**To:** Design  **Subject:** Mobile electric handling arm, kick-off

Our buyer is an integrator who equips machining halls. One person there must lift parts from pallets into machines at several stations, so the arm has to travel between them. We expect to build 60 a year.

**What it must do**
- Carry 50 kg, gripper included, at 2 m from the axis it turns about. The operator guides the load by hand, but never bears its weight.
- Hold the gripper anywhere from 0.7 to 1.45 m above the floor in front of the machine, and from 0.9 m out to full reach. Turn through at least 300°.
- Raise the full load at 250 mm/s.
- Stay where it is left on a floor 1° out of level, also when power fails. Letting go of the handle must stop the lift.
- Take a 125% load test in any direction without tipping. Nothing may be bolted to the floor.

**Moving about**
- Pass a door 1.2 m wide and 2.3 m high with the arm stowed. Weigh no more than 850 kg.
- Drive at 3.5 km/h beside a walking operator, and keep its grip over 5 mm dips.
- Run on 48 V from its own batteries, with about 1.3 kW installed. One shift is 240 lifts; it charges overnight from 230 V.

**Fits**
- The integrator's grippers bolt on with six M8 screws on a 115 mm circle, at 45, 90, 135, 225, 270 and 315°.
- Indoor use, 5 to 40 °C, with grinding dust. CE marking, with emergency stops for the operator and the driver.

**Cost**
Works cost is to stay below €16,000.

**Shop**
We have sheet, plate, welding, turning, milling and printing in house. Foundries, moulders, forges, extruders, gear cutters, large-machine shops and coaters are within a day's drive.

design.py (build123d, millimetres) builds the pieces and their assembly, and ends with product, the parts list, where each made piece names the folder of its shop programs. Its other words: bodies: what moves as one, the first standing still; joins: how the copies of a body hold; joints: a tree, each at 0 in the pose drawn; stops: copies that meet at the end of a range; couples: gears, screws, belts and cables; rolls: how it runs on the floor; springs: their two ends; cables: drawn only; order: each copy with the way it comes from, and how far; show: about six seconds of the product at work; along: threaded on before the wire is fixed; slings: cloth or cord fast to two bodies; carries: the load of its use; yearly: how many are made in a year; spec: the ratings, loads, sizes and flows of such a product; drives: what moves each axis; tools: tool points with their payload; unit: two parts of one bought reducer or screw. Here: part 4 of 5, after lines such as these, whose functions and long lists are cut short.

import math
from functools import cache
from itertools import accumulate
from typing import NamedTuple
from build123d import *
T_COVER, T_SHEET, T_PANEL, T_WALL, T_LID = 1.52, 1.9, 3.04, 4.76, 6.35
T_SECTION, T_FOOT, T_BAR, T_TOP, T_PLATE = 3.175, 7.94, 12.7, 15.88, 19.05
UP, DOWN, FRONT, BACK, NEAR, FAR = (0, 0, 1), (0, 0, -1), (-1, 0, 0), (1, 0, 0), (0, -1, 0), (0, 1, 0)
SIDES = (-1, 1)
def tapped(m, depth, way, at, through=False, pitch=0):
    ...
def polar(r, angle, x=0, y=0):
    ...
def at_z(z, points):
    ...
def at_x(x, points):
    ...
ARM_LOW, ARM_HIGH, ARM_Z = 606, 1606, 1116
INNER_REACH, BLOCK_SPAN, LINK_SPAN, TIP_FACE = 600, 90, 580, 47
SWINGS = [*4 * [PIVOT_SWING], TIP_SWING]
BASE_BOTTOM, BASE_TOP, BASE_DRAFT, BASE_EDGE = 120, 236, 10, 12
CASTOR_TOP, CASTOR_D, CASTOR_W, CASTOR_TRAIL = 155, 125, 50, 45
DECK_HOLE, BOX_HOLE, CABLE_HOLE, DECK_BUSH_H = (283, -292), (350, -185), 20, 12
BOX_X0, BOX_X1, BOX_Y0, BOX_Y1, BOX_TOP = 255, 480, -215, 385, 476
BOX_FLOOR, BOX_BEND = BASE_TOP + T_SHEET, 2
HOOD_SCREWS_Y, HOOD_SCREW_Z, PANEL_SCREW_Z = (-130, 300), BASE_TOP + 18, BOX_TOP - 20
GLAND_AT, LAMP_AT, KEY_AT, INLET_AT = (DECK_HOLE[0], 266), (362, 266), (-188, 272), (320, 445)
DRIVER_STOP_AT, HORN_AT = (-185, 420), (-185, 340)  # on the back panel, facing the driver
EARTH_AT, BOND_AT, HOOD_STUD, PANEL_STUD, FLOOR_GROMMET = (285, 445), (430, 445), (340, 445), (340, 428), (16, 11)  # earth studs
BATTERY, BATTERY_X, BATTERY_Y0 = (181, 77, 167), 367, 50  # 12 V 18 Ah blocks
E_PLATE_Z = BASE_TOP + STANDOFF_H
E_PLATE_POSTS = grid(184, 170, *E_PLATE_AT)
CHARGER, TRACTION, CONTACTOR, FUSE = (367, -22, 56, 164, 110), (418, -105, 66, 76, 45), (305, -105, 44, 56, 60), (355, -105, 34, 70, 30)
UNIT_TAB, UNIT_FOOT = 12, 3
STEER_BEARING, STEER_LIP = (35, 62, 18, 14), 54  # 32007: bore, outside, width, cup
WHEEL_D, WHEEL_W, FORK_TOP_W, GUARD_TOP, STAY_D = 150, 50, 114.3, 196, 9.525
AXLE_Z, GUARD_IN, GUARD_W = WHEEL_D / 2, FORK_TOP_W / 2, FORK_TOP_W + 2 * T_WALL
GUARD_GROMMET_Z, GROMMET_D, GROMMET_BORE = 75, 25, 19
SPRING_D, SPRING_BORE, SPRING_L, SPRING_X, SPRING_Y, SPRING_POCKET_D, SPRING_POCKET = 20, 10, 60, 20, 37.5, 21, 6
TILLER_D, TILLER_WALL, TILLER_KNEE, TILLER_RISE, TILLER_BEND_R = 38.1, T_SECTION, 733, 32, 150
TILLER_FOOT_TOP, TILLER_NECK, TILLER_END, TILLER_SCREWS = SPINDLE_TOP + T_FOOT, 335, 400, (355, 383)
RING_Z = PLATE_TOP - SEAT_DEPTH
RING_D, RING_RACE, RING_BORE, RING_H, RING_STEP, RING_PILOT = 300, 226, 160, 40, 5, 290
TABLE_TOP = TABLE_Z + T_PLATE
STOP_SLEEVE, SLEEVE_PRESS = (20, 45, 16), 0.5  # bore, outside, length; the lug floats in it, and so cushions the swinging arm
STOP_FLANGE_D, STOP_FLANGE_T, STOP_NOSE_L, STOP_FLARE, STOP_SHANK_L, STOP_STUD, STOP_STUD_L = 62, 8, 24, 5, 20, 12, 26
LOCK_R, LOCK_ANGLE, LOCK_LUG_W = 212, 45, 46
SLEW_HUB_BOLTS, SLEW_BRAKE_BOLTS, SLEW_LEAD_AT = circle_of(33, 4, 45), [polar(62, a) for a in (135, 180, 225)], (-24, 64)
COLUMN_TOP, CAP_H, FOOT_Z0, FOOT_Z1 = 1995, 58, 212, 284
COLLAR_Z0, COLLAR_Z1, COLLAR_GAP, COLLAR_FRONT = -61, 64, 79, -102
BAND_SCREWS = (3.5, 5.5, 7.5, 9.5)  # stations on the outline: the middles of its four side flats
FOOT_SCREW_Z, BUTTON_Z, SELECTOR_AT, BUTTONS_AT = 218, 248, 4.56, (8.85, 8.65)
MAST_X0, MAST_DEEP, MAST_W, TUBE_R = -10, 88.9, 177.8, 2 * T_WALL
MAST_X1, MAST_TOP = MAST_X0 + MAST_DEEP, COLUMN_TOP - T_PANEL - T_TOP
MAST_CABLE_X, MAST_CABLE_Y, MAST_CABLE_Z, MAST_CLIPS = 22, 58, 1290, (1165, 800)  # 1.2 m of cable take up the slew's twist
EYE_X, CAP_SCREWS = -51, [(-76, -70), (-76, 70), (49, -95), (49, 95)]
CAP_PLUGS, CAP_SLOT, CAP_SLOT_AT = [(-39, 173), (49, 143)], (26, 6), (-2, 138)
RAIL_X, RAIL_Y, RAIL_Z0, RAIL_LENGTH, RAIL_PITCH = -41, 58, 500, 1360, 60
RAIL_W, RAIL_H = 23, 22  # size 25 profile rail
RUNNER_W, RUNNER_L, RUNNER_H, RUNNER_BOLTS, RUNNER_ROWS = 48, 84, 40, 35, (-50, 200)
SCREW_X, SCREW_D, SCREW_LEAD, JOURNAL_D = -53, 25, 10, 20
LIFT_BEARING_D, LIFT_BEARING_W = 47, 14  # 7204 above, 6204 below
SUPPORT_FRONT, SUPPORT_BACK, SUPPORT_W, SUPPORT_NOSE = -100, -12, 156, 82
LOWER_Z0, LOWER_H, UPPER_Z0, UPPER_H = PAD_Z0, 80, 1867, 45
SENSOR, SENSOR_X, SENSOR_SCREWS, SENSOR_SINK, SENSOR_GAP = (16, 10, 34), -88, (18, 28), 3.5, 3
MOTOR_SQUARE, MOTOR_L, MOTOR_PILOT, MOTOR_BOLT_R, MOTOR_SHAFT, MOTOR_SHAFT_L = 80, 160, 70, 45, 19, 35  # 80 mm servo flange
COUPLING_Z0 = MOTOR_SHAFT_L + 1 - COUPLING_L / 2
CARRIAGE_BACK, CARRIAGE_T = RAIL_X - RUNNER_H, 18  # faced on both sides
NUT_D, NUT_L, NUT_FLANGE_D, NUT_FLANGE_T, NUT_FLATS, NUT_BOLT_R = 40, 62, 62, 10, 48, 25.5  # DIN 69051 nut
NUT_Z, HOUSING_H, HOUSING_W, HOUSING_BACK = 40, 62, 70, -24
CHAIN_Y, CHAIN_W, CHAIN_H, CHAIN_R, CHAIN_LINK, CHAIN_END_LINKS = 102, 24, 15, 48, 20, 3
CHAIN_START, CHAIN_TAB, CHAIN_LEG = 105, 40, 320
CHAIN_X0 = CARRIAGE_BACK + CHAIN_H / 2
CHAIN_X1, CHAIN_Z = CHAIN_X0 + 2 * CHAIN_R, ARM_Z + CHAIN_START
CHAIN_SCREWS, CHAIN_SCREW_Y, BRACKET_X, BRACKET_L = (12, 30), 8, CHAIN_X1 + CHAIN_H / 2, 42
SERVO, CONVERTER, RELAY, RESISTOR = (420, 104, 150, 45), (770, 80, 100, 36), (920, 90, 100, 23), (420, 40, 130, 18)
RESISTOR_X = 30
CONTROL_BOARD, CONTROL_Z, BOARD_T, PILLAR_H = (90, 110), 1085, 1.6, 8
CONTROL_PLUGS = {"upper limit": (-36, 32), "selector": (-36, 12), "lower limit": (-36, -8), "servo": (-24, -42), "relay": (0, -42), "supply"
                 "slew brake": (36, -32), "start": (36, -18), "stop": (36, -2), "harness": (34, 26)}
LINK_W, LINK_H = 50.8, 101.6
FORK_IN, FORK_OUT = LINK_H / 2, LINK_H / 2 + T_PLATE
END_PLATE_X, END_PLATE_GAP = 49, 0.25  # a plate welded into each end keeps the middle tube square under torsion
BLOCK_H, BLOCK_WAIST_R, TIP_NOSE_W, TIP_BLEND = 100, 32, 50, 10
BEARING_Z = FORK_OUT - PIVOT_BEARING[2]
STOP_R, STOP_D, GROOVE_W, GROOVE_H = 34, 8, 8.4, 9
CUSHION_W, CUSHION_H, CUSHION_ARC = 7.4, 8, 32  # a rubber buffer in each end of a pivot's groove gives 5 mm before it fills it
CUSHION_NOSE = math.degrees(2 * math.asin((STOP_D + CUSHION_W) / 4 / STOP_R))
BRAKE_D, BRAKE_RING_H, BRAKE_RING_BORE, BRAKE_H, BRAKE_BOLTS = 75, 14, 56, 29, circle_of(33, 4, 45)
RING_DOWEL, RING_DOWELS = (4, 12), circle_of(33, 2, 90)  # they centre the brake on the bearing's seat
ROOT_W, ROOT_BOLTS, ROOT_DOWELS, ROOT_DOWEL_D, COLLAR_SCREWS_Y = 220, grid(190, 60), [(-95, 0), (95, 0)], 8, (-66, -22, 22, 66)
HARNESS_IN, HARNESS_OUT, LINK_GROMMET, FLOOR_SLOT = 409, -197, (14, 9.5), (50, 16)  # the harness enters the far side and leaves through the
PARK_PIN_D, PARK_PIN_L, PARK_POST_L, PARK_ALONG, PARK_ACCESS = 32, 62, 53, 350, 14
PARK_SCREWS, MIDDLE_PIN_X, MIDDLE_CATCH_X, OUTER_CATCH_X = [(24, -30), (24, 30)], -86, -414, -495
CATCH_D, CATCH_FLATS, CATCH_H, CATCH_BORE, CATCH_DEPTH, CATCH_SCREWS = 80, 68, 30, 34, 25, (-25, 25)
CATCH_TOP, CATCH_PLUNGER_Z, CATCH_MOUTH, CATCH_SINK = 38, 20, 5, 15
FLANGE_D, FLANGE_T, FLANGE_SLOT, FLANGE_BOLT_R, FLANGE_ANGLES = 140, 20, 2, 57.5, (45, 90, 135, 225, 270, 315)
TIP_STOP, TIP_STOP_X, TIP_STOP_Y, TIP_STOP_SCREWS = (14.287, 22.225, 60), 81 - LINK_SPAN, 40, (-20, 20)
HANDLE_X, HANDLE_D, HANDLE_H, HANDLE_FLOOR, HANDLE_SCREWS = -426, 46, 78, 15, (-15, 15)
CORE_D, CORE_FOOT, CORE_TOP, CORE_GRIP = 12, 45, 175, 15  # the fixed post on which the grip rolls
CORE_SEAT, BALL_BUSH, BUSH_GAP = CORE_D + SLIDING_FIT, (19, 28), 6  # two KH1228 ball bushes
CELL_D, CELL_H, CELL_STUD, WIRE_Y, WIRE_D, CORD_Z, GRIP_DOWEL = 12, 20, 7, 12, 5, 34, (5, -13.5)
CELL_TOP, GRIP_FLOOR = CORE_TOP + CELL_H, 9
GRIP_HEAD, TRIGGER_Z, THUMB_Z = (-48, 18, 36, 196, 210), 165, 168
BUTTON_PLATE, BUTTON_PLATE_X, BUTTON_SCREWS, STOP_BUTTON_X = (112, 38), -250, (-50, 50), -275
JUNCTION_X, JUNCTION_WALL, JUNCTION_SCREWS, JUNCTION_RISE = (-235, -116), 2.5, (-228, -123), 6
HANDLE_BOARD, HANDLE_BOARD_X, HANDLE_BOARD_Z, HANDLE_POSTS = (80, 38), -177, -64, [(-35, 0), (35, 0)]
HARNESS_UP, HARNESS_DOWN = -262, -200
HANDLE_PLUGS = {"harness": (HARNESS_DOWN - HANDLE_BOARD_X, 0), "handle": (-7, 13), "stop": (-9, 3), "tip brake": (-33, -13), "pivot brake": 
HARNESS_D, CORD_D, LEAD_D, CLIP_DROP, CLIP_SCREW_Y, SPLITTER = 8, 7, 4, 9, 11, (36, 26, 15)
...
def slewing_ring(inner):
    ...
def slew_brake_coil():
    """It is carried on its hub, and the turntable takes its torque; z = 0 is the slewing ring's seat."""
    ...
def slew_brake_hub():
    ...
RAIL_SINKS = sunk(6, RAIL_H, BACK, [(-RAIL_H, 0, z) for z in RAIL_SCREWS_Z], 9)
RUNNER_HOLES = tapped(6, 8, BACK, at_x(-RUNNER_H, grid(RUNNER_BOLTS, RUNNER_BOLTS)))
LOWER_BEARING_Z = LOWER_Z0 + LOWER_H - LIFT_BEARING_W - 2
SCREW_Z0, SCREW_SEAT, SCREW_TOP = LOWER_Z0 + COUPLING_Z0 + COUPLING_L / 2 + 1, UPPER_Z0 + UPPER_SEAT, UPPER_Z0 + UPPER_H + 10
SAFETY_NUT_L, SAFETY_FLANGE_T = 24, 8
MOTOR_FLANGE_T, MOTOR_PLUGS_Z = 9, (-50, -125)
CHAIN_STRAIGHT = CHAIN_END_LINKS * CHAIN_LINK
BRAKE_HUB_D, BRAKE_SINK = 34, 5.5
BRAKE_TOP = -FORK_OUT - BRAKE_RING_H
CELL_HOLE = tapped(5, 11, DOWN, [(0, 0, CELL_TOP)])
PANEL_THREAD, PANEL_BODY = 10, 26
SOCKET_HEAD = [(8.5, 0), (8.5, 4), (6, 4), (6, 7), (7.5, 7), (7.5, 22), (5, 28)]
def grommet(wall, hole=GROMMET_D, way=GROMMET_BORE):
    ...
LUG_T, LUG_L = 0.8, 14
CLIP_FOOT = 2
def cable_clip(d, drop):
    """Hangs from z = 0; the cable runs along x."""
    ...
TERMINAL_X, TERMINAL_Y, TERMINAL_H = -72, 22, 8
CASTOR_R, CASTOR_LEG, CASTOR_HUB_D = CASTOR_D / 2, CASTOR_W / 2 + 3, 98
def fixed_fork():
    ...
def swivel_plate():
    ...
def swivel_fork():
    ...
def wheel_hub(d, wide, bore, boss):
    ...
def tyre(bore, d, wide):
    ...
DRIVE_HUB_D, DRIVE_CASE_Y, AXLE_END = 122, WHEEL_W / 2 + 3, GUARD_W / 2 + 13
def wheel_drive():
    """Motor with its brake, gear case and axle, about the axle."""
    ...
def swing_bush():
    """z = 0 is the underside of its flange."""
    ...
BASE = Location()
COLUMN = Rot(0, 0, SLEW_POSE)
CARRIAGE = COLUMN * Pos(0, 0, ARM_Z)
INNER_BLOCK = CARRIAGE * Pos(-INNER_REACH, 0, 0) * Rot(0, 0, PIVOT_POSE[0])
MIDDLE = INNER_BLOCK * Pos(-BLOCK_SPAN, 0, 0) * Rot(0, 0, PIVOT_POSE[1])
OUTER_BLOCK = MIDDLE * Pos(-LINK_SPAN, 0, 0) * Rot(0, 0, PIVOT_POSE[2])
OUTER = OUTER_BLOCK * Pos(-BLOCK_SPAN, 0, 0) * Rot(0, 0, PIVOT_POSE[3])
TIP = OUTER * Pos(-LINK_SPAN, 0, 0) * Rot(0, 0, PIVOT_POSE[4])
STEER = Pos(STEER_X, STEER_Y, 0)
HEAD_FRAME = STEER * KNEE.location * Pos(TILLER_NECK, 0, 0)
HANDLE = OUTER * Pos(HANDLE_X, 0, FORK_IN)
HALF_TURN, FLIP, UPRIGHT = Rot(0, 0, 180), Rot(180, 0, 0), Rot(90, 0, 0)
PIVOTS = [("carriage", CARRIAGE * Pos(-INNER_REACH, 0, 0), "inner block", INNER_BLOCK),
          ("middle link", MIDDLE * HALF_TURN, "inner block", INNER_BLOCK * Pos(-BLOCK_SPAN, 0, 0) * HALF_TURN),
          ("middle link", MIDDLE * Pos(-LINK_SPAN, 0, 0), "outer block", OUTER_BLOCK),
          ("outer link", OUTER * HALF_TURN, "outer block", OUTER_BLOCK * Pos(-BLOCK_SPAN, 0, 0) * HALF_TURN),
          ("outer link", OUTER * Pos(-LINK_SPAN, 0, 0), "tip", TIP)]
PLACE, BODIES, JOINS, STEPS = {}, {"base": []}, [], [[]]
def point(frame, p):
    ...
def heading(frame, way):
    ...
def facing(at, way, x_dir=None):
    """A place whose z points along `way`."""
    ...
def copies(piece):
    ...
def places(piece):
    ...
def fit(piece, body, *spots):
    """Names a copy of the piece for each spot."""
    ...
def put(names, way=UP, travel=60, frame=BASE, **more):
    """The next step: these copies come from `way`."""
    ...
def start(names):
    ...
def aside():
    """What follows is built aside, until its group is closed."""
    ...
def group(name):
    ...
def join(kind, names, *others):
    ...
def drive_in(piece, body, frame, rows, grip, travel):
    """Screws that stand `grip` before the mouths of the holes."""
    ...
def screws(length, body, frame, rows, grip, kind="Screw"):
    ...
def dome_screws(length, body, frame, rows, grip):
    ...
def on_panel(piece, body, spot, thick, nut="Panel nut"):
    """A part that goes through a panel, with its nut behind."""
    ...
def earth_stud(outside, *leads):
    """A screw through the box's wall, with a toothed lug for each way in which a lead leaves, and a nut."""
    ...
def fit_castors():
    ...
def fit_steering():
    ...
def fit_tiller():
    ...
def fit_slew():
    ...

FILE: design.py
def fit_lift():
    rails = [COLUMN * Pos(RAIL_X, s * RAIL_Y, 0) for s in SIDES]
    for s, pad in zip(SIDES, copies("Rail pad")):
        pins = (COLUMN * facing((x + SUPPORT_DOWELS.depth, s * RAIL_Y, z), FRONT) for x, _, z in SUPPORT_DOWELS.at)
        put(join("press", fit("Dowel 6x16", "column", *pins), [pad]), FRONT, 30, COLUMN)
    put(fit("Rail", "column", *rails), FRONT, 80, COLUMN)
    for s in SIDES:
        screws(25, "column", COLUMN * Pos(0, s * RAIL_Y, 0), RAIL_HOLES, RAIL_H - RAIL_SINKS.sink[1])
    for z in RUNNER_ROWS:
        off = RAIL_Z0 + RAIL_LENGTH + RUNNER_L / 2 + 5 - ARM_Z - z
        put(fit("Runner block", "carriage", *(p * Pos(0, 0, ARM_Z + z) for p in rails)), path=[(0, 0, off), heading(COLUMN, (-120, 0, 0))])

    aside()
    axis, lower, upper = COLUMN * Pos(SCREW_X, 0, 0), COLUMN * Pos(0, 0, LOWER_Z0), COLUMN * Pos(0, 0, UPPER_Z0)
    nut = axis * Pos(0, 0, ARM_Z + NUT_Z)
    screw = fit("Ball screw", "screw", axis)
    start(screw + fit("Ball nut", "carriage", nut) + fit("Safety nut", "carriage", nut * Pos(0, 0, -NUT_FLANGE_T)))
    put(fit("Nut housing", "carriage", CARRIAGE), UP, 800)
    screws(30, "carriage", CARRIAGE, NUT_HOLES, NUT_FLANGE_T + SAFETY_FLANGE_T)
    put(fit("Screw support", "column", upper), UP, 80)
    for k in range(2):
        spot = axis * Pos(0, 0, SCREW_SEAT + k * LIFT_BEARING_W)
        put(fit("Thrust inner ring", "screw", spot) + fit("Thrust outer ring", "column", spot))
    put(fit("Bearing cap", "column", axis * Pos(0, 0, UPPER_Z0 + UPPER_H)), UP, 30)
    screws(12, "column", upper, BEARING_CAP_HOLES, T_WALL)
    put(fit("Locknut KM4", "screw", axis * Pos(0, 0, UPPER_Z0 + UPPER_H)), UP, 30)
    spot = axis * Pos(0, 0, LOWER_BEARING_Z)
    put(join("press", fit("Foot inner ring", "screw", spot), screw) + fit("Foot outer ring", "column", spot), DOWN)
    hub = put(join("clamp", fit("Coupling", "screw", axis * Pos(0, 0, LOWER_Z0 + COUPLING_Z0)), screw), DOWN)
    put(fit("Motor support", "column", lower), DOWN, 100)
    motor = axis * Pos(0, 0, LOWER_Z0)
    put(fit("Motor stator", "column", motor) + join("clamp", fit("Motor rotor", "screw", motor), hub), DOWN)
    screws(20, "column", lower, MOTOR_HOLES, MOTOR_FLANGE_T)
    for frame, holes, face, way in ((lower, LOWER_HOLES, LOWER_H, UP), (upper, UPPER_HOLES, 0, DOWN)):
        put(fit("Buffer", "column", *(frame * facing(p, way) for p in holes[2].at)), way, 30)
        put(fit("Limit sensor", "column", frame * Pos(SENSOR_X, -SUPPORT_W / 2, face) * Rot(0, 180 * (way == DOWN), 0)), NEAR, 30, COLUMN)
        screws(12, "column", frame, holes[3], SENSOR[1] - SENSOR_SINK)
    put(group("screw unit"), FRONT, 160, COLUMN)
    for s in SIDES:
        screws(50, "column", COLUMN * Pos(0, s * RAIL_Y, 0), SUPPORT_SEATS, SUPPORT_GRIP)

    plate = put(fit("Carriage plate", "carriage", CARRIAGE), FRONT, 80, COLUMN)
    screws(16, "carriage", CARRIAGE, tapped(6, RUNNER_HOLES.depth, BACK, at_x(CARRIAGE_BACK, RUNNER_SCREWS)), CARRIAGE_T - RUNNER_SINKS.sink[1])
    screws(25, "carriage", CARRIAGE, HOUSING_SEAT, CARRIAGE_T - HOUSING_SINKS.sink[1])
    put(join("press", fit("Dowel 8x32", "carriage", *(CARRIAGE * facing((CARRIAGE_BACK - 2, y, z), FRONT) for y, z in ROOT_DOWELS)), plate), FRONT, 60, COLUMN)
    put(fit("Chain bracket", "column", COLUMN), FAR, 60, COLUMN)
    screws(10, "column", COLUMN, BRACKET_SEAT, T_WALL)
    put(fit("Chain end", "column", COLUMN * Pos(BRACKET_X, CHAIN_Y, CHAIN_Z) * HALF_TURN) + fit("Chain end", "carriage", CARRIAGE * Pos(CARRIAGE_BACK, CHAIN_Y, CHAIN_START)), FAR, 60, COLUMN)
    screws(6, "column", COLUMN, FIXED_END_HOLES, 2)
    screws(12, "carriage", CARRIAGE, MOVING_END_HOLES, 2)


def on_mast(z):
    return COLUMN * facing((MAST_X1, 0, z), BACK, FAR)


def fit_column_electrics():
    for name, unit, holes in zip(("Servo drive", "Converter", "Safety relay"), (SERVO, CONVERTER, RELAY), UNIT_HOLES):
        put(fit(name, "column", on_mast(unit[0])), BACK, 160, COLUMN)
        screws(8, "column", COLUMN, holes, UNIT_FOOT)
    put(fit("Braking resistor", "column", COLUMN * facing((RESISTOR_X, -MAST_W / 2, RESISTOR[0]), NEAR, BACK)), NEAR, 120, COLUMN)
    screws(8, "column", COLUMN, RESISTOR_HOLES, UNIT_FOOT)
    put(join("snap", fit("Large grommet", "column", on_mast(MAST_CABLE_Z) * Pos(MAST_CABLE_Y, 0, 0)), copies("Mast")), BACK, 60, COLUMN)
    put(fit("Supply clip", "column", *(COLUMN * facing((MAST_X1, MAST_CABLE_Y, z), FRONT, UP) for z in MAST_CLIPS)), BACK, 60, COLUMN)
    dome_screws(8, "column", COLUMN, MAST_CLIP_HOLES, CLIP_FOOT)
    drive_in("Board pillar", "column", COLUMN, PILLAR_HOLES, 0, 40)
    put(fit("Control board", "column", on_mast(CONTROL_Z) * Pos(0, 0, PILLAR_H)), BACK, 160, COLUMN)
    screws(6, "column", COLUMN, PILLAR_HOLES, PILLAR_H + BOARD_T)


def band_fixing(body, frame, z):
    dome_screws(10, body, frame, radial(tapped, 4, 9, BAND_SCREWS, z), 0)


def fit_bellows(name, below, above, travel):
    frames = fit("Bellows frame", *below) + fit("Bellows frame", above[0], above[1] * FLIP)
    put(join("glue", fit(name, "column", below[1]), frames) + frames, UP, travel)


def fit_foot():
    put(fit("Foot ring", "column", COLUMN), UP, 1850)
    band_fixing("column", COLUMN, FOOT_SCREW_Z)
    for name, s in zip(("Selector switch", "Start button", "Stop button"), (SELECTOR_AT, *BUTTONS_AT)):
        on_panel(name, "column", COLUMN * station(s, BUTTON_Z).location, T_SHEET + 0.15)
    put(fit("Slew lock", "column", COLUMN * Pos(*polar(LOCK_R, LOCK_ANGLE), TABLE_TOP)), UP, 90)
    fit_bellows("Lower bellows", ("column", COLUMN * Pos(0, 0, FOOT_Z1)), ("carriage", CARRIAGE * Pos(0, 0, COLLAR_Z0)), 1750)
    band_fixing("column", COLUMN, FOOT_HOLES[len(BAND_SCREWS)][1])


def weld_forks(pivot, kind, above, below):
    body, frame, _, _ = PIVOTS[pivot]
    put(join("weld", fit(f"Upper {kind}", body, frame * Pos(0, 0, FORK_IN)), above))
    put(join("weld", fit(f"Lower {kind}", body, frame * Pos(0, 0, -FORK_OUT)), below), DOWN)


def fit_inner_link():
    """The seams under the collar plate and inside the fork are chamfered and dressed flush."""
    aside()
    root = start(fit("Root plate", "carriage", CARRIAGE))
    decks = put(join("weld", fit("Inner floor", "carriage", CARRIAGE) + fit("Inner roof", "carriage", CARRIAGE), root), FRONT, 60, COLUMN)
    nose = put(join("weld", fit("Nose block", "carriage", CARRIAGE), decks), FRONT, 60, COLUMN)
    for s, name in zip(SIDES, ("Near side", "Far side")):
        put(join("weld", fit(name, "carriage", CARRIAGE * side_plane(s).location), root, decks), (-0.1, s, 0), 80, COLUMN)
    dome_screws(12, "carriage", CARRIAGE, NOSE_HOLES, T_WALL)
    weld_forks(0, "nose fork", nose + copies("Inner roof"), nose + copies("Inner floor"))
    put(join("snap", fit("Link grommet", "carriage", CARRIAGE * side_plane(1).location * Pos(HARNESS_IN, 0, 0) * FLIP), copies("Far side")), FAR, 30, COLUMN)
    put(join("snap", fit("Slot grommet", "carriage", CARRIAGE * Pos(HARNESS_OUT, 0, -FORK_IN)), copies("Inner floor")), DOWN, 30)
    put(group("inner link"), FRONT, 80, COLUMN)
    screws(35, "carriage", CARRIAGE, ROOT_SEAT, T_PLATE)
    put(fit("Inner cover", "carriage", CARRIAGE), UP, 30)
    dome_screws(8, "carriage", CARRIAGE, COVER_SEAT, T_COVER)


def fit_block(piece, *pivots):
    """A block slides into the fork of its first pivot, with its buffers in their grooves."""
    _, fork_frame, body, frame = PIVOTS[pivots[0]]
    aside()
    block = start(fit(piece, body, frame))
    for k in pivots:
        turns = (CUSHION_NOSE - SWINGS[k][0], -SWINGS[k][1] - CUSHION_NOSE - CUSHION_ARC)[::-1 if k % 2 else 1]
        put(join("glue", fit("Pivot buffer", body, *(PIVOTS[k][3] * Rot(0, 0, turn) * Pos(0, 0, GROOVE_H - CUSHION_H - BLOCK_H / 2) for turn in turns)), block), DOWN, 20)
    put(group(body), FRONT, 100, fork_frame)


def fit_pivot(k):
    """The upper cup is pressed in on its own; then the pin with its cone, the lower bearing, locknut and brake."""
    link, fork_frame, block, frame = PIVOTS[k]
    kind = "fork" if k else "nose fork"
    upper, lower = [f"Upper {kind}-{max(k, 1)}"], [f"Lower {kind}-{max(k, 1)}"]
    put(join("press", fit("Dowel 8x28", link, fork_frame * Pos(STOP_R, 0, -FORK_OUT)), lower), DOWN, 40)
    put(join("press", fit("Dowel 4x12", link, *(fork_frame * Pos(*p, -FORK_OUT - RING_DOWEL[1] / 2) for p in RING_DOWELS)), lower), DOWN, 20)
    put(join("press", fit("Pivot cup", link, frame * Pos(0, 0, BEARING_Z)), upper), UP, 30)
    aside()
    pin = start(fit("Pivot pin", block, frame))
    put(fit("Seal ring", block, frame * Pos(0, 0, FORK_OUT)), DOWN, 200)
    put(fit("Pivot cone", block, frame * Pos(0, 0, BEARING_Z)), DOWN, 200)
    put(fit("Pivot spacer", block, frame * Pos(0, 0, BLOCK_H / 2)), DOWN, 200)
    put(fit("Parallel key", block, frame), FRONT, 20, frame)
    put(group(f"pin {k + 1}"), UP, 200)
    under = frame * FLIP
    put(fit("Pivot spacer", block, under * Pos(0, 0, BLOCK_H / 2)), DOWN, 70)
    put(join("press", fit("Pivot cup", link, under * Pos(0, 0, BEARING_Z)), lower), DOWN, 70)
    put(fit("Pivot cone", block, under * Pos(0, 0, BEARING_Z)), DOWN, 70)
    put(fit("Seal ring", block, under * Pos(0, 0, FORK_OUT)), DOWN)
    put(fit("Locknut KM6", block, under * Pos(0, 0, PIN_SHOULDER)), DOWN)
    put(fit("Brake ring", link, fork_frame * Pos(0, 0, BRAKE_TOP)), DOWN)
    put(fit("Brake coil", link, fork_frame) + join("glue", fit("Brake hub", block, frame), pin), DOWN)  # retaining compound fills the play on the flats
    screws(45, link, fork_frame * Pos(0, 0, -FORK_OUT), BRAKE_SEAT, BRAKE_RING_H + BRAKE_H - BRAKE_SINK)


def fit_arm():
    for first, name, frame in ((1, "Middle tube", MIDDLE), (3, "Outer tube", OUTER)):
        fit_block("Pivot block", first - 1, first)
        fit_pivot(first - 1)
        aside()
        tube = start(fit(name, PIVOTS[first][0], frame))
        if name == "Middle tube":  # each end plate stands on the lower wall and is welded all round
            for _, end, _, _ in PIVOTS[first:first + 2]:
                put(join("weld", fit("End plate", "middle link", end * facing((END_PLATE_X, 0, -END_PLATE_GAP), BACK, FAR)), tube), FRONT, 30, end)
        weld_forks(first, "fork", tube, tube)
        weld_forks(first + 1, "fork", tube, tube)
        put(group(PIVOTS[first][0]), FRONT, 120, frame)
        fit_pivot(first)
    fit_block("Tip block", 4)
    fit_pivot(4)
    flange = TIP * facing((FLANGE_SLOT - TIP_FACE, 0, 0), FRONT, NEAR)
    put(fit("Tool flange", "tip", flange), UP, 40, flange)
    screws(25, "tip", TIP, TIP_HOLES, FLANGE_T - FLANGE_SLOT - FLANGE_SINKS.sink[1])
    screws(20, "tip", flange, FLANGE_RIM_HOLE, 12)
    dome_screws(8, "outer link", OUTER, TIP_SCREW_SEAT, 0)
    put(fit("Tip stop", "outer link", OUTER * Pos(TIP_STOP_X, -LINK_W / 2, 0)), NEAR, 40, OUTER)
    screws(20, "outer link", OUTER, TIP_STOP_SEAT, TIP_STOP[1] - TIP_STOP_HOLES[0].sink[1])
    put(fit("Nut M8", "outer link", OUTER * facing((TIP_STOP_X + TIP_STOP[0] / 2, -TIP_STOP_Y, 0), BACK, UP)), BACK, 30, OUTER)
    tip_x = TIP_NOSE_W / 2 + 0.3 - LINK_SPAN  # the screw meets the block's nose at the end of the swing
    screws(80, "outer link", OUTER, tapped(8, 0, FRONT, [(tip_x, -TIP_STOP_Y, 0)]), 80, "Bolt")


def fit_catches():
    spot = CARRIAGE * side_plane(-1).location * Pos(PARK_ALONG, 0, 0)
    aside()
    start(fit("Parking plate", "carriage", spot))
    put(fit("Parking post", "carriage", spot * Pos(0, 0, T_LID)), UP, 30, spot)
    put(fit("Parking pin", "carriage", spot * Pos(0, 0, T_LID + PARK_POST_L)), UP, 30, spot)
    screws(70, "carriage", spot, PARK_PIN_HOLE, 0)
    put(group("parking post"), UP, 30, spot)
    dome_screws(12, "carriage", CARRIAGE * side_plane(-1).location, PARK_SEAT, T_LID)
    spot = MIDDLE * facing((MIDDLE_PIN_X, LINK_W / 2, 0), FAR)
    put(fit("Parking pin", "middle link", spot), UP, 30, spot)
    drive_in("Screw M8x16", "middle link", spot, PARK_PIN_HOLE, T_WALL, 70)
    for body, frame, x, s in (("middle link", MIDDLE, MIDDLE_CATCH_X, -1), ("outer link", OUTER, OUTER_CATCH_X, 1)):
        spot = frame * facing((x, s * LINK_W / 2, 0), (0, s, 0), (-s, 0, 0))
        put(fit("Parking catch", body, spot), UP, 30, spot)
        screws(20, body, spot, tapped(5, T_WALL, DOWN, [(x, 0, 0) for x in CATCH_SCREWS]), CATCH_H - CATCH_SINK)
        put(fit("Catch plunger", body, spot * facing((0, CATCH_TOP, CATCH_PLUNGER_Z), FAR)), UP, 50)


def fit_handle():
    link = "outer link"
    aside()
    foot = start(fit("Handle foot", link, HANDLE))
    put(join("press", fit("Dowel 5x20", link, HANDLE * Pos(0, GRIP_DOWEL[1], HANDLE_H - 10)), foot), UP, 30)
    put(fit("Cord socket", link, HANDLE * facing((0, HANDLE_D / 2, CORD_Z), FAR)), FAR, 30, OUTER)
    put(group("handle foot"))
    drive_in("Screw M5x20", link, OUTER, HANDLE_SEAT, HANDLE_FLOOR, 90)
    aside()
    grip = start(fit("Grip", link, HANDLE))
    put(fit("Load cell", link, HANDLE), DOWN, 130)
    screws(16, link, HANDLE, CELL_HOLE, GRIP_FLOOR)
    for z in (GRIP_Z0 + BALL_BUSH[1] + BUSH_GAP, GRIP_Z0):
        put(join("glue", fit("Ball bush", link, HANDLE * Pos(0, 0, z)), grip), DOWN, 70)
    put(fit("Handle core", link, HANDLE), DOWN, 110)
    put(group("grip"), UP, 50)
    drive_in("Screw M6x25", link, HANDLE, CORE_HOLES[0], CORE_GRIP, 170)
    put(join("snap", fit("Presence switch", link, HANDLE * Pos(0, 0, TRIGGER_Z)), grip), FRONT, 60, OUTER)
    put(join("snap", fit("Brake button", link, HANDLE * facing((SWITCH_FLOOR, 0, THUMB_Z), BACK)), grip), BACK, 40, OUTER)
    aside()
    start(fit("Button plate", link, OUTER * Pos(BUTTON_PLATE_X, 0, FORK_IN)))
    on_panel("Emergency stop", link, OUTER * Pos(STOP_BUTTON_X, 0, FORK_IN + T_SHEET), T_SHEET)
    put(group("stop plate"))
    dome_screws(8, link, OUTER, BUTTON_SEAT, T_SHEET)
    for piece, x in (("Link grommet", HARNESS_UP), ("Large grommet", HARNESS_DOWN)):
        put(join("snap", fit(piece, link, OUTER * Pos(x, 0, -FORK_IN) * FLIP), copies("Outer tube")), DOWN, 20)
    aside()
    tray = start(fit("Junction box", link, OUTER))
    put(join("snap", fit("Box grommet", link, OUTER * facing((JUNCTION_X[0], JUNCTION_PORT_Y, JUNCTION_PORT_Z), FRONT)), tray), FRONT, 20, OUTER)
    put(join("press", fit("Insert", link, *(OUTER * Pos(*p, HANDLE_BOARD_Z) for p in HANDLE_BOARD_POSTS)), tray), UP, 30)
    put(join("press", fit("Insert", link, OUTER * Pos(BOX_CLIP, CLIP_SCREW_Y, -FORK_OUT) * FLIP), tray), DOWN, 30)
    put(fit("Handle board", link, OUTER * Pos(HANDLE_BOARD_X, 0, HANDLE_BOARD_Z)), UP, 30)
    screws(6, link, OUTER, tapped(3, 0, DOWN, at_z(HANDLE_BOARD_Z, HANDLE_BOARD_POSTS)), BOARD_T)
    put(group("junction box"), DOWN, 30)
    screws(20, link, OUTER, JUNCTION_SEAT, T_PLATE - 4)


def fit_clips():
    for body, frame, clips, splitters in (("carriage", CARRIAGE, [INNER_CLIP], [INNER_SPLITTER]), ("middle link", MIDDLE, MIDDLE_CLIPS, [MIDDLE_SPLITTER]), ("outer link", OUTER, [OUTER_CLIP], [])):
        put(fit("Cable clip", body, *(frame * Pos(x, 0, -FORK_IN) for x in clips)) + fit("Splitter", body, *(frame * Pos(x, 0, -FORK_IN) for x in splitters)), DOWN, 30)
        dome_screws(8, body, frame, clip_holes(*clips, *splitters), CLIP_FOOT)
    put(fit("Cable clip", "outer link", OUTER * Pos(BOX_CLIP, 0, -FORK_OUT)), DOWN, 30)
    screws(6, "outer link", OUTER, tapped(3, 0, UP, [(BOX_CLIP, CLIP_SCREW_Y, -FORK_OUT)]), CLIP_FOOT)


def fit_covers():
    aside()
    plate = start(fit("Collar plate", "carriage", CARRIAGE))
    put(join("weld", fit("Collar band", "carriage", CARRIAGE), plate), DOWN, 40)
    put(group("collar"), UP, 960)
    dome_screws(12, "carriage", CARRIAGE, COLLAR_SEAT, T_PANEL)
    band_fixing("carriage", CARRIAGE, COLLAR_HOLES[0][1])
    fit_bellows("Upper bellows", ("carriage", CARRIAGE * Pos(0, 0, COLLAR_Z1)), ("column", COLUMN * Pos(0, 0, CAP_Z0)), 850)
    band_fixing("carriage", CARRIAGE, COLLAR_HOLES[-1][1])
    aside()
    plate = start(fit("Cap plate", "column", COLUMN))
    put(join("weld", fit("Cap band", "column", COLUMN), plate), DOWN, 30)
    put(join("glue", fit("Cap filter", "column", COLUMN * facing((*CAP_SLOT_AT, COLUMN_TOP - T_PANEL), DOWN, BACK)), plate), DOWN, 70)
    put(group("cap"), UP, 80)
    dome_screws(16, "column", COLUMN, CAP_HOLES, T_PANEL)
    dome_screws(12, "column", COLUMN, CAP_PLUG_HOLES, 0)
    band_fixing("column", COLUMN, CAP_BAND_HOLES[0][1])
    put(fit("Lifting eye", "column", COLUMN * Pos(EYE_X, 0, COLUMN_TOP)))


BATTERIES_Y = [BATTERY_Y0 + (k + 0.5) * BATTERY[1] for k in range(4)]
ROD_L = 210

def fit_power_box():
    aside()
    chassis = start(fit("Box chassis", "base", BASE))
    put(join("press", fit("Standoff", "base", *(Pos(*p, BASE_TOP) for p in E_PLATE_POSTS)), chassis), DOWN, 30)
    for x, s in zip(CHASSIS_X, (1, -1)):
        put(join("press", fit("Clinch nut", "base", *(facing((x + s * T_SHEET, y, HOOD_SCREW_Z), (s, 0, 0)) for y in HOOD_SCREWS_Y)), chassis), (s, 0, 0), 8)
    on_panel("Gland", "base", facing((GLAND_AT[0], BOX_Y0, GLAND_AT[1]), NEAR), T_SHEET)
    on_panel("Charge lamp", "base", facing((LAMP_AT[0], BOX_Y0, LAMP_AT[1]), NEAR), T_SHEET)
    on_panel("Mains inlet", "base", facing((INLET_AT[0], BOX_Y1, INLET_AT[1]), FAR), T_SHEET, "Inlet nut")
    put(join("snap", fit("Floor grommet", "base", Pos(*BOX_HOLE, BOX_FLOOR)), chassis), UP, 20)
    earth_stud(facing((EARTH_AT[0], BOX_Y1, EARTH_AT[1]), FAR, DOWN), 0)
    earth_stud(facing((BOND_AT[0], BOX_Y1, BOND_AT[1]), FAR, DOWN), 90, -90)
    put(group("chassis"))
    screws(20, "base", BASE, BOX_HOLES, T_SHEET)
    tray = put(fit("Battery tray", "base", BASE), UP, 60)
    put(join("glue", fit("Tray liner", "base", Pos(BATTERY_X, BAR_CENTRE[1], BOX_FLOOR)), tray), UP, 60)
    screws(25, "base", BASE, TRAY_HOLES, T_SHEET + T_WALL)
    put(fit("Electrical plate", "base", BASE), UP, 240)
    screws(10, "base", BASE, tapped(4, 0, DOWN, at_z(E_PLATE_Z, E_PLATE_POSTS)), T_WALL)
    put(fit("Charger", "base", Pos(*CHARGER[:2], E_PLATE_TOP) * Rot(0, 0, 90)), UP, 240)
    for name, unit in (("Traction controller", TRACTION), ("Contactor", CONTACTOR), ("Fuse holder", FUSE)):
        put(fit(name, "base", Pos(*unit[:2], E_PLATE_TOP)), UP, 240)
    screws(8, "base", BASE, E_PLATE_HOLES, UNIT_FOOT)
    for y in BATTERIES_Y:
        put(fit("Battery", "base", Pos(BATTERY_X, y, BOX_FLOOR)), UP, 240)
    drive_in("Battery rod", "base", BASE, ROD_HOLES, ROD_L - 18, 40)
    put(fit("Battery bar", "base", BASE), UP, 25)
    put(fit("Nut M8", "base", *(Pos(*p) for p in BAR_HOLES.at)), UP, 25)
    aside()
    hood = start(fit("Box hood", "base", BASE))
    put(join("press", fit("Clinch nut", "base", *(facing((CHASSIS_X[1] - T_SHEET, y, PANEL_SCREW_Z), FRONT) for y in HOOD_SCREWS_Y)), hood), FRONT, 8)
    on_panel("Key switch", "base", facing((BOX_X0, *KEY_AT), FRONT), T_SHEET)
    earth_stud(facing((BOX_X0, *HOOD_STUD), FRONT, NEAR), 0)
    put(group("hood"), UP, 250)
    dome_screws(8, "base", BASE, tapped(4, 0, BACK, [(BOX_X0, y, HOOD_SCREW_Z) for y in HOOD_SCREWS_Y]), 0)
    aside()
    panel = start(fit("Box panel", "base", BASE))
    put(join("glue", fit("Vent filter", "base", *(facing((CHASSIS_X[1], y, z), FRONT, FAR) for y, z in VENT_FILTERS_AT)), panel), FRONT, 30)
    earth_stud(facing((BOX_X1, *PANEL_STUD), BACK, NEAR), 0)
    on_panel("Driver stop", "base", facing((BOX_X1, *DRIVER_STOP_AT), BACK, FAR), T_SHEET)
    on_panel("Horn", "base", facing((BOX_X1, *HORN_AT), BACK, FAR), T_SHEET)
    put(group("back panel"), BACK, 40)
    dome_screws(8, "base", BASE, tapped(4, 0, FRONT, at_x(BOX_X1, PANEL_SCREWS)), 0)


start(fit("Base", "base", BASE))
for stage in (fit_castors, fit_steering, fit_slew, fit_lift, fit_column_electrics, fit_foot, fit_inner_link, fit_arm, fit_handle, fit_clips, fit_covers, fit_catches, fit_power_box, fit_tiller):
    stage()


# ------------------------------------------------------------------ cables
BEND_RATIO, TERMINAL_DEEP = 3.2, 12


def run(body, frame, *points, r=0):
    """Corners of a cable's way on one body; r: their radius, if wider than the cable needs."""
    return [(body, Vector(point(frame, p)), r) for p in points]


def cable(d, *runs, finish="black rubber"):
    """A cable along straight runs with rounded corners."""
    way = [corner for each in runs for corner in each]
    through = [(way[0][0], way[0][1], way[1][1] - way[0][1])]
    for (_, before, _), (body, here, r), (_, after, _) in zip(way, way[1:], way[2:]):
        a, b = (here - before).normalized(), (after - here).normalized()
        half, r = math.radians(a.get_angle(b)) / 2, r or BEND_RATIO * d
        if half < 0.002:
            through.append((body, here, a))
            continue
        crown = [(body, here + (b - a).normalized() * r * (1 / math.cos(half) - 1), a + b)] if half > 0.5 else []
        through += [(body, here - a * r * math.tan(half), a), *crown, (body, here + b * r * math.tan(half), b)]
    through.append((way[-1][0], way[-1][1], way[-1][1] - way[-2][1]))
    return {"d": d, "finish": finish, "through": [[body, tuple(p), tuple(v.normalized())] for body, p, v in through]}


def box(*points):
    return run("base", BASE, *points)


def mast(*points):
    return run("column", COLUMN, *points)


def terminal(name, unit, end, across, out):
    """From the terminal strip at one end of a unit, straight out."""
    long, high = unit[-2:]
    y = end * (long / 2 - TERMINAL_DEEP)
    return run("column" if name + "-1" in BODIES["column"] else "base", PLACE[name + "-1"], (across, y, high - 5), (across, y + end * out, high - 5))


def into(*where):
    return terminal(*where)[::-1]


def plug(name, out):
    """Down onto a plug of the control board."""
    return run("column", PLACE["Control board-1"], *((*CONTROL_PLUGS[name], BOARD_T + z) for z in (out, 0)))


def behind(name, deep, out, across=0):
    """From the terminals at the back of a panel part."""
    body = next(body for body, names in BODIES.items() if name + "-1" in names)
    return run(body, PLACE[name + "-1"], (across, 0, -deep), (across, 0, -deep - out))


def lug(number):
    """From the barrel of an earth lug, straight out."""
    return run("base", PLACE[f"Earth lug-{number}"], (LUG_L, 0, 2.4), (25, 0, 2.4))


RED_WIRE, EARTH_WIRE = "#b3241c plastic", "green and yellow plastic"
POLE_X, POLE_Z = BATTERY_X + TERMINAL_X, BATTERY_TOP + TERMINAL_H / 2
PLUS_Y, MINUS_Y = BATTERIES_Y[-1] + TERMINAL_Y, BATTERIES_Y[0] - TERMINAL_Y
KEY_BACK = BOX_X0 + 11
BOX_CABLES = [
    *(cable(6, box((POLE_X, a + TERMINAL_Y + 6, POLE_Z), (POLE_X, b - TERMINAL_Y - 6, POLE_Z))) for a, b in zip(BATTERIES_Y, BATTERIES_Y[1:])),
    cable(6, box((POLE_X + 6, PLUS_Y, POLE_Z), (352, PLUS_Y, POLE_Z), (352, -60, POLE_Z)), into("Fuse holder", FUSE, 1, -3, 22), finish=RED_WIRE),
    cable(6, terminal("Fuse holder", FUSE, -1, -8, 32), into("Contactor", CONTACTOR, -1, 10, 39), finish=RED_WIRE),
    cable(6, terminal("Contactor", CONTACTOR, 1, 10, 23), box((315, -66, 350), (400, -165, 350)), into("Traction controller", TRACTION, -1, -18, 34), finish=RED_WIRE),
    cable(6, box((POLE_X, MINUS_Y - 6, POLE_Z), (POLE_X, 30, POLE_Z), (POLE_X, 0, 378), (433, -58, 378)), into("Traction controller", TRACTION, 1, 15, 21)),
    cable(7, behind("Mains inlet", 20, 340), box((272, -22, INLET_AT[1])), into("Charger", CHARGER, 1, 0, 25)),
    cable(2.5, box((INLET_AT[0] - 6, BOX_Y1 - 20, INLET_AT[1]), (INLET_AT[0] - 6, 348, INLET_AT[1]), (EARTH_AT[0], 360, 420)), lug(1)[::-1], finish=EARTH_WIRE),
    cable(2.5, lug(2), box((405, 340, 462), (380, 170, 462), (285, 170, 462), (270, 300, 456)), lug(4)[::-1], finish=EARTH_WIRE),
    cable(2.5, lug(3), box((458, 350, 452), (425, 150, 440), (455, 150, 425), (462, 295, 428)), lug(5)[::-1], finish=EARTH_WIRE),
    cable(4, terminal("Charger", CHARGER, -1, 12, 25), box((462, -10, 392), (364, -152, 392)), into("Fuse holder", FUSE, -1, 9, 24), finish=RED_WIRE),
    cable(4, terminal("Charger", CHARGER, -1, -6, 33), box((470, -62, 354), (443, -62, 330)), into("Traction controller", TRACTION, 1, 25, 17)),
    cable(2.5, behind("Charge lamp", 16, 9), box((462, -190, LAMP_AT[1]), (462, -40, LAMP_AT[1])), into("Charger", CHARGER, -1, -18, 25)),
    cable(2.5, terminal("Fuse holder", FUSE, -1, 1, 22), box((356, -150, 325), (KEY_BACK, KEY_AT[0], 325), (KEY_BACK, KEY_AT[0], KEY_AT[1] + 6.8)), finish=RED_WIRE),
    cable(2.5, box((KEY_BACK, KEY_AT[0] + 6.8, KEY_AT[1]), (KEY_BACK, -145, KEY_AT[1]), (KEY_BACK, -145, 430), (400, -200, 430)), behind("Driver stop", PANEL_BODY, 24, -3)[::-1], finish=RED_WIRE),
    cable(2.5, behind("Driver stop", PANEL_BODY, 24, 3), box((280, -33, DRIVER_STOP_AT[1])), into("Charger", CHARGER, 1, -11, 17), finish=RED_WIRE),
    cable(2.5, terminal("Charger", CHARGER, 1, -20, 21), box((276, -150, 340)), into("Contactor", CONTACTOR, -1, -9, 29), finish=RED_WIRE),
    cable(2.5, terminal("Contactor", CONTACTOR, -1, -3, 20), box((302, -141, 371), (418, -69, 371)), into("Traction controller", TRACTION, 1, 0, 10), finish=RED_WIRE),
    cable(2.5, behind("Horn", 16, 10), box((454, -140, HORN_AT[1]), (425, -69, 325)), into("Traction controller", TRACTION, 1, 7, 10)),
    cable(2.5, terminal("Contactor", CONTACTOR, 1, -9, 14), box((296, -75, 364), (410, -69, 364)), into("Traction controller", TRACTION, 1, -8, 10)),
]

GROMMET_Z, CHANNEL_Z = AXLE_Z + GUARD_GROMMET_Z, CHANNEL_TOP - SUPPLY_DROP
# The wheel's cable hangs 390 mm long from the deck to the guard; full lock takes 350.
DRIVE_CABLES = [
    cable(9, terminal("Traction controller", TRACTION, -1, 22, 54), box((440, -185, 385), (GLAND_AT[0], -168, 385), (GLAND_AT[0], -168, GLAND_AT[1]), (*DECK_HOLE, GLAND_AT[1]), (*DECK_HOLE, 185)),
          run("base", BASE, (234, -352, 150), (222, -462, 58), r=38), run("steering", STEER, (-141, 0, 48), r=36), run("steering", STEER, (-150, 0, GROMMET_Z - 9)),
          run("swing arms", STEER, (-121, 0, GROMMET_Z + 4))),
    cable(5, run("steering", HEAD_FRAME, (TILLER_END - TILLER_NECK, 8, 0)), run("steering", STEER, tuple(KNEE.origin), r=TILLER_BEND_R), run("steering", STEER, (0, 0, 157)), run("swing arms", STEER, (-56, 0, 157))),
]

NEAR_RUN, FAR_RUN = -MAST_W / 2 - 5, MAST_W / 2 + 5
PLUG_Y, SENSOR_Y, SENSOR_TAIL = -MOTOR_SQUARE / 2 - 22, -SUPPORT_W / 2 - SENSOR[1] / 2, SENSOR[2]
POWER_Z, ENCODER_Z = (LOWER_Z0 + z for z in MOTOR_PLUGS_Z)
COLUMN_CABLES = [
    cable(SUPPLY_D, terminal("Traction controller", TRACTION, -1, 2, 54), box((*BOX_HOLE, E_PLATE_TOP + TRACTION[4] - 5), (*BOX_HOLE, CHANNEL_Z), (0, 0, CHANNEL_Z), (0, 0, 170)),
          mast((MAST_CABLE_X, 0, 235), (MAST_CABLE_X, MAST_CABLE_Y, MAST_CABLE_Z), *((MAST_X1 + x, MAST_CABLE_Y, z) for x, z in ((36, MAST_CABLE_Z), (36, 1240), (SUPPLY_DROP, 1190), (SUPPLY_DROP, 630)))),
          into("Servo drive", SERVO, 1, 38, 60)),
    cable(8, mast((SCREW_X, PLUG_Y, POWER_Z), (SCREW_X, -104, POWER_Z), (-15, -104, 254), (97, -104, 254)), into("Servo drive", SERVO, -1, -25, 103), finish="#e07818 plastic"),
    cable(6, mast((SCREW_X, PLUG_Y, ENCODER_Z), (SCREW_X, -88, ENCODER_Z), (SCREW_X, -104, 242), (97, -104, 242)), into("Servo drive", SERVO, -1, 0, 115), finish="dark grey plastic"),
    cable(4, terminal("Braking resistor", RESISTOR, -1, 0, 101), mast((95, -102, 266)), into("Servo drive", SERVO, -1, -42, 91)),
    cable(SUPPLY_D, terminal("Servo drive", SERVO, 1, 20, 170), into("Converter", CONVERTER, -1, 20, 32)),
    cable(3, terminal("Converter", CONVERTER, 1, -20, 22), into("Safety relay", RELAY, -1, -20, 24)),
    cable(4, terminal("Converter", CONVERTER, 1, CONTROL_PLUGS["supply"][0], 60), plug("supply", 26)),
    cable(4, terminal("Safety relay", RELAY, -1, -36, 22), mast((97, -47, 835), (97, -47, 560)), into("Servo drive", SERVO, 1, -44, 37)),
    cable(4, terminal("Safety relay", RELAY, 1, CONTROL_PLUGS["relay"][0], 26), mast((114.5, CONTROL_PLUGS["relay"][0], 1008)), plug("relay", 26)),
    cable(4, terminal("Servo drive", SERVO, 1, CONTROL_PLUGS["servo"][0], 60), plug("servo", 36)),
    cable(3, mast((SENSOR_X, SENSOR_Y, LOWER_Z0 + LOWER_H - SENSOR_TAIL), (SENSOR_X, SENSOR_Y, 440), (-60, NEAR_RUN, 440), (0, NEAR_RUN, 440), (0, NEAR_RUN, 560), (64, NEAR_RUN, 640), (64, NEAR_RUN, 1010),
                  (84, -91, 1035)), plug("lower limit", 24)),
    cable(3, mast((SENSOR_X, SENSOR_Y, UPPER_Z0 + SENSOR_TAIL), (SENSOR_X, SENSOR_Y, 1920), (-60, NEAR_RUN, 1920), (60, NEAR_RUN, 1920), (60, NEAR_RUN, 1180), (84, -91, 1150)), plug("upper limit", 24)),
    cable(3, behind("Selector switch", PANEL_BODY, 11), mast((50, -117, 276), (58, NEAR_RUN, 292), (58, NEAR_RUN, 560), (58, NEAR_RUN - 5, 600), (58, NEAR_RUN - 5, 1035), (84, -91, 1060)), plug("selector", 24)),
    cable(3, behind("Start button", PANEL_BODY, 40), mast((20, FAR_RUN + 12, 280), (30, FAR_RUN, 330), (30, FAR_RUN, 900), (64, FAR_RUN, 1005), (84, 91, 1030)), plug("start", 24)),
    cable(3, behind("Stop button", PANEL_BODY, 24), mast((48, FAR_RUN + 5, 290), (48, FAR_RUN + 5, 1010), (84, 91, 1050)), plug("stop", 24)),
    cable(4, mast((*SLEW_LEAD_AT, RING_Z + RING_H), (*SLEW_LEAD_AT, 243), (-16, FAR_RUN + 1, 243), (68, FAR_RUN + 1, 243), (68, FAR_RUN + 1, 900), (86, 93, 985)), plug("slew brake", 26)),
]

CLIP_Z, BOX_CLIP_Z, LEAD_Y, LEAD_Z, COIL_Z = -FORK_IN - CLIP_DROP, -FORK_OUT - CLIP_DROP, -9, -FORK_OUT - 2.5, BRAKE_TOP - 5
SPLITTER_END, BOARD_TOP = SPLITTER[0] / 2, HANDLE_BOARD_Z + BOARD_T
SOCKET_BACK = HANDLE_D / 2 - 8
SIDE_HOLE = side_plane(1).from_local_coords((HARNESS_IN, 0, 0))


def chain_loop(start):
    """Up the drag chain's fixed leg, over its bow and down to the carriage; it begins `start` above its ends."""
    top = CHAIN_Z + CHAIN_LEG + CHAIN_R
    return [*mast((CHAIN_X1, CHAIN_Y, CHAIN_Z + start)), *run("column", COLUMN, (CHAIN_X1, CHAIN_Y, top), (CHAIN_X0, CHAIN_Y, top), r=CHAIN_R - 0.5), *run("carriage", CARRIAGE, (CHAIN_X0, CHAIN_Y, CHAIN_START + start))]


def brake_lead(body, frame, pin_x, way, y=LEAD_Y):
    """From a brake's coil along the underside of its fork to the link."""
    side = math.sqrt((BRAKE_D / 2) ** 2 - y ** 2)
    return run(body, frame, *((pin_x + way * x, y, z) for x, z in ((side, COIL_Z), (50, LEAD_Z), (122, LEAD_Z), (138, CLIP_Z + 2))))


def handle_plug(name, lift):
    return HANDLE_BOARD_X + HANDLE_PLUGS[name][0], HANDLE_PLUGS[name][1], BOARD_TOP + lift


def outer(*points, r=0):
    return run("outer link", OUTER, *points, r=r)


def grip(*points):
    return run("outer link", HANDLE, *points)


ARM_CABLES = [
    cable(CHAIN_H, chain_loop(CHAIN_STRAIGHT), finish="black plastic"),  # the drag chain's moving links
    cable(HARNESS_D, plug("harness", 27)[::-1], mast((115.5, 74, 1111), (84, 97, 1115), (CHAIN_X1, CHAIN_Y, 1120)), chain_loop(-CHAIN_TAB),
          run("carriage", CARRIAGE, (CHAIN_X0, 132, 0), (SIDE_HOLE.X, 132, 0), (SIDE_HOLE.X, 34, 0), (-165, 0, -28), (-220, 0, CLIP_Z), (INNER_SPLITTER + SPLITTER_END, 0, CLIP_Z))),
    cable(HARNESS_D, run("carriage", CARRIAGE, (INNER_SPLITTER - SPLITTER_END, 0, CLIP_Z)), run("carriage", CARRIAGE, (-455, 0, CLIP_Z), r=70), run("inner block", INNER_BLOCK, (30, -8, -236), (-85, -8, -236), r=90),
          run("middle link", MIDDLE, (-135, 0, CLIP_Z), r=90), run("middle link", MIDDLE, (MIDDLE_SPLITTER + SPLITTER_END, 0, CLIP_Z))),
    cable(HARNESS_D, run("middle link", MIDDLE, (MIDDLE_SPLITTER - SPLITTER_END, 0, CLIP_Z)), run("middle link", MIDDLE, (-432, 0, CLIP_Z), r=65), run("outer block", OUTER_BLOCK, (62, -20, -238), (-100, -45, -238), r=85),
          outer((-128, 0, BOX_CLIP_Z), r=65), outer((HARNESS_UP, 0, BOX_CLIP_Z), (HARNESS_UP, 0, 5), (HARNESS_DOWN, 0, 5), handle_plug("harness", 0))),
    cable(LEAD_D, brake_lead("carriage", CARRIAGE, -INNER_REACH, 1), run("carriage", CARRIAGE, (INNER_SPLITTER - SPLITTER_END, LEAD_Y, CLIP_Z + 2))),
    cable(LEAD_D, brake_lead("middle link", MIDDLE, 0, -1), run("middle link", MIDDLE, (MIDDLE_SPLITTER + SPLITTER_END, LEAD_Y, CLIP_Z + 2))),
    cable(LEAD_D, brake_lead("middle link", MIDDLE, -LINK_SPAN, 1), run("middle link", MIDDLE, (MIDDLE_SPLITTER - SPLITTER_END, LEAD_Y, CLIP_Z + 2))),
    cable(LEAD_D, brake_lead("outer link", OUTER, 0, -1, -JUNCTION_PORT_Y)[:3], outer((JUNCTION_X[1] - 21, -JUNCTION_PORT_Y, JUNCTION_PORT_Z), handle_plug("pivot brake", LEAD_D / 2))),
    cable(LEAD_D, brake_lead("outer link", OUTER, -LINK_SPAN, 1, 0)[:3], outer((-442, 0, CLIP_Z), (-320, 0, CLIP_Z), (-280, -JUNCTION_PORT_Y, JUNCTION_PORT_Z), (JUNCTION_X[0] + 8, -JUNCTION_PORT_Y, JUNCTION_PORT_Z),
                                                                       handle_plug("tip brake", LEAD_D / 2))),
    cable(CORD_D, grip((0, HANDLE_D / 2 + SOCKET_HEAD[-1][1], CORD_Z), (0, 78, CORD_Z)), outer((HANDLE_X - 24, 72, -40), r=100), outer((-425, 50, -262), r=55), outer((-282, 20, -185), (-282, JUNCTION_PORT_Y, JUNCTION_PORT_Z),
                                                                                                                                  (-215, JUNCTION_PORT_Y, JUNCTION_PORT_Z), handle_plug("handle", CORD_D / 2))),
    *(cable(1, grip((s * SWITCH_FLOOR, 4.5, THUMB_Z - 1 + k), (s * 1.6, WIRE_Y + k, THUMB_Z - 1 + k), (s * 1.6, WIRE_Y + k, CORD_Z + k), (s * 1.6, SOCKET_BACK + 1.5, CORD_Z + k)))
      for s, wires in zip(SIDES, ((-1.1, 0, 1.1), (-0.55, 0.55))) for k in wires),
    cable(1.5, grip((0, CELL_D / 2, CELL_TOP - 10), (0, WIRE_Y - 0.5, CELL_TOP - 10), (0, WIRE_Y - 0.5, CORD_Z), (0, SOCKET_BACK + 1.5, CORD_Z))),
    cable(3, behind("Emergency stop", PANEL_BODY, 12), outer((-250, 14, 14), (HARNESS_DOWN + 3, 7, 14), (HARNESS_DOWN + 3, 7, BOARD_TOP + 3), handle_plug("stop", 1.5))),
]
CABLES = BOX_CABLES + DRIVE_CABLES + COLUMN_CABLES + ARM_CABLES


if __name__ == "__main__":
    assembly = Compound(children=[
        PLACE["Base-1"] * make_base(),  # Base-1
        *[place * piece for piece in [cable_clip(SUPPLY_D, SUPPLY_DROP)] for place in places("Supply clip")],  # Supply clip
        *[place * piece for piece in [dome_screw(4, 8)] for place in places("Button screw M4x8")],  # Button screw M4x8
        PLACE["Deck bush-1"] * spacer(9.2, 1.05 * CABLE_HOLE, DECK_BUSH_H),  # Deck bush-1
        *[place * piece for piece in [fixed_fork()] for place in places("Castor fork")],  # Castor fork
        *[place * piece for piece in [wheel_hub(CASTOR_HUB_D, CASTOR_W, 12.1, CASTOR_LEG - 0.5)] for place in places("Castor hub")],  # Castor hub
        *[place * piece for piece in [tyre(CASTOR_HUB_D, CASTOR_D, CASTOR_W)] for place in places("Castor tyre")],  # Castor tyre
        PLACE["Swivel plate-1"] * swivel_plate(),  # Swivel plate-1
        PLACE["Swivel fork-1"] * swivel_fork(),  # Swivel fork-1
        PLACE["Swivel hub-1"] * wheel_hub(CASTOR_HUB_D, CASTOR_W, 12.1, CASTOR_LEG - 0.5),  # Swivel hub-1
        PLACE["Swivel tyre-1"] * tyre(CASTOR_HUB_D, CASTOR_D, CASTOR_W),  # Swivel tyre-1
        PLACE["Steering flange-1"] * make_steering_flange(),  # Steering flange-1
        *[place * piece for piece in [cap_screw(10, 30)] for place in places("Screw M10x30")],  # Screw M10x30
        *[place * piece for piece in [taper_cup(*STEER_BEARING)] for place in places("Steering cup")],  # Steering cup
        *[place * piece for piece in [taper_cone(*STEER_BEARING)] for place in places("Steering cone")],  # Steering cone
        PLACE["Steering spindle-1"] * make_steering_spindle(),  # Steering spindle-1
        *[place * piece for piece in [seal_ring(*STEER_BEARING)] for place in places("Steering seal")],  # Steering seal
        PLACE["Steering sleeve-1"] * make_steering_sleeve(),  # Steering sleeve-1
        PLACE["Dowel 8x16-1"] * dowel(8, 16),  # Dowel 8x16-1
        PLACE["Steering spacer-1"] * make_steering_spacer(),  # Steering spacer-1
        PLACE["Fork top-1"] * make_fork_top(),  # Fork top-1
        *[place * piece for piece in [locknut(30)] for place in places("Locknut KM6")],  # Locknut KM6
        PLACE["Front skirt-1"] * make_front_skirt(),  # Front skirt-1
        *[place * piece for piece in [make_guard_stay()] for place in places("Guard stay")],  # Guard stay
        PLACE["Rear skirt-1"] * make_rear_skirt(),  # Rear skirt-1
        PLACE["Wheel drive-1"] * wheel_drive(),  # Wheel drive-1
        PLACE["Drive hub-1"] * wheel_hub(DRIVE_HUB_D, WHEEL_W, 25.1, DRIVE_CASE_Y - 0.5),  # Drive hub-1
        PLACE["Drive tyre-1"] * tyre(DRIVE_HUB_D, WHEEL_D, WHEEL_W),  # Drive tyre-1
        PLACE["Near swing arm-1"] * make_near_swing_arm(),  # Near swing arm-1
        PLACE["Far swing arm-1"] * make_far_swing_arm(),  # Far swing arm-1
        *[place * piece for piece in [swing_bush()] for place in places("Swing bush")],  # Swing bush
        *[place * piece for piece in [cap_screw(5, 8)] for place in places("Screw M5x8")],  # Screw M5x8
        PLACE["Dowel 12x120-1"] * swing_pin(),  # Dowel 12x120-1
        PLACE["Far cheek-1"] * make_far_cheek(),  # Far cheek-1
        *[place * piece for piece in [dome_screw(8, 16)] for place in places("Button screw M8x16")],  # Button screw M8x16
        PLACE["Skirt grommet-1"] * grommet(T_COVER),  # Skirt grommet-1
        PLACE["Near cheek-1"] * make_near_cheek(),  # Near cheek-1
        *[place * piece for piece in [dome_screw(4, 12)] for place in places("Button screw M4x12")],  # Button screw M4x12
        *[place * piece for piece in [make_axle_collar()] for place in places("Axle collar")],  # Axle collar
        *[place * piece for piece in [spacer(SPRING_BORE, SPRING_D, SPRING_L)] for place in places("Wheel spring")],  # Wheel spring
        *[place * piece for piece in [hex_nut(16, 24, 8)] for place in places("Axle nut")],  # Axle nut
        *[place * piece for piece in [dome_screw(6, 16)] for place in places("Button screw M6x16")],  # Button screw M6x16
        PLACE["Column plate-1"] * make_column_plate(),  # Column plate-1
        *[place * piece for piece in [spacer(17, 30, 3)] for place in places("Washer M16")],  # Washer M16
        *[place * piece for piece in [hex_bolt(16, 50, 24, 10)] for place in places("Bolt M16x50")],  # Bolt M16x50
        PLACE["Stop sleeve-1"] * spacer(*STOP_SLEEVE),  # Stop sleeve-1
        PLACE["Stop lug-1"] * make_stop_lug(),  # Stop lug-1
        PLACE["Stop washer-1"] * make_stop_washer(),  # Stop washer-1
        PLACE["Stop nut-1"] * hex_nut(STOP_STUD, 18, 14.4),  # Stop nut-1
        PLACE["Inner ring-1"] * slewing_ring(True),  # Inner ring-1
        PLACE["Outer ring-1"] * slewing_ring(False),  # Outer ring-1
        *[place * piece for piece in [cap_screw(12, 40)] for place in places("Screw M12x40")],  # Screw M12x40
        PLACE["Slew brake hub-1"] * slew_brake_hub(),  # Slew brake hub-1
        PLACE["Slew brake coil-1"] * slew_brake_coil(),  # Slew brake coil-1
        *[place * piece for piece in [cap_screw(8, 35)] for place in places("Screw M8x35")],  # Screw M8x35
        *[place * piece for piece in [cap_screw(8, 30)] for place in places("Screw M8x30")],  # Screw M8x30
        PLACE["Turntable-1"] * make_turntable(),  # Turntable-1
        PLACE["Mast-1"] * make_mast(),  # Mast-1
        *[place * piece for piece in [make_rail_pad()] for place in places("Rail pad")],  # Rail pad
        PLACE["Top plate-1"] * make_top_plate(),  # Top plate-1
        PLACE["Dowel 16x40-1"] * dowel(16, 40),  # Dowel 16x40-1
        *[place * piece for piece in [cap_screw(12, 35)] for place in places("Screw M12x35")],  # Screw M12x35
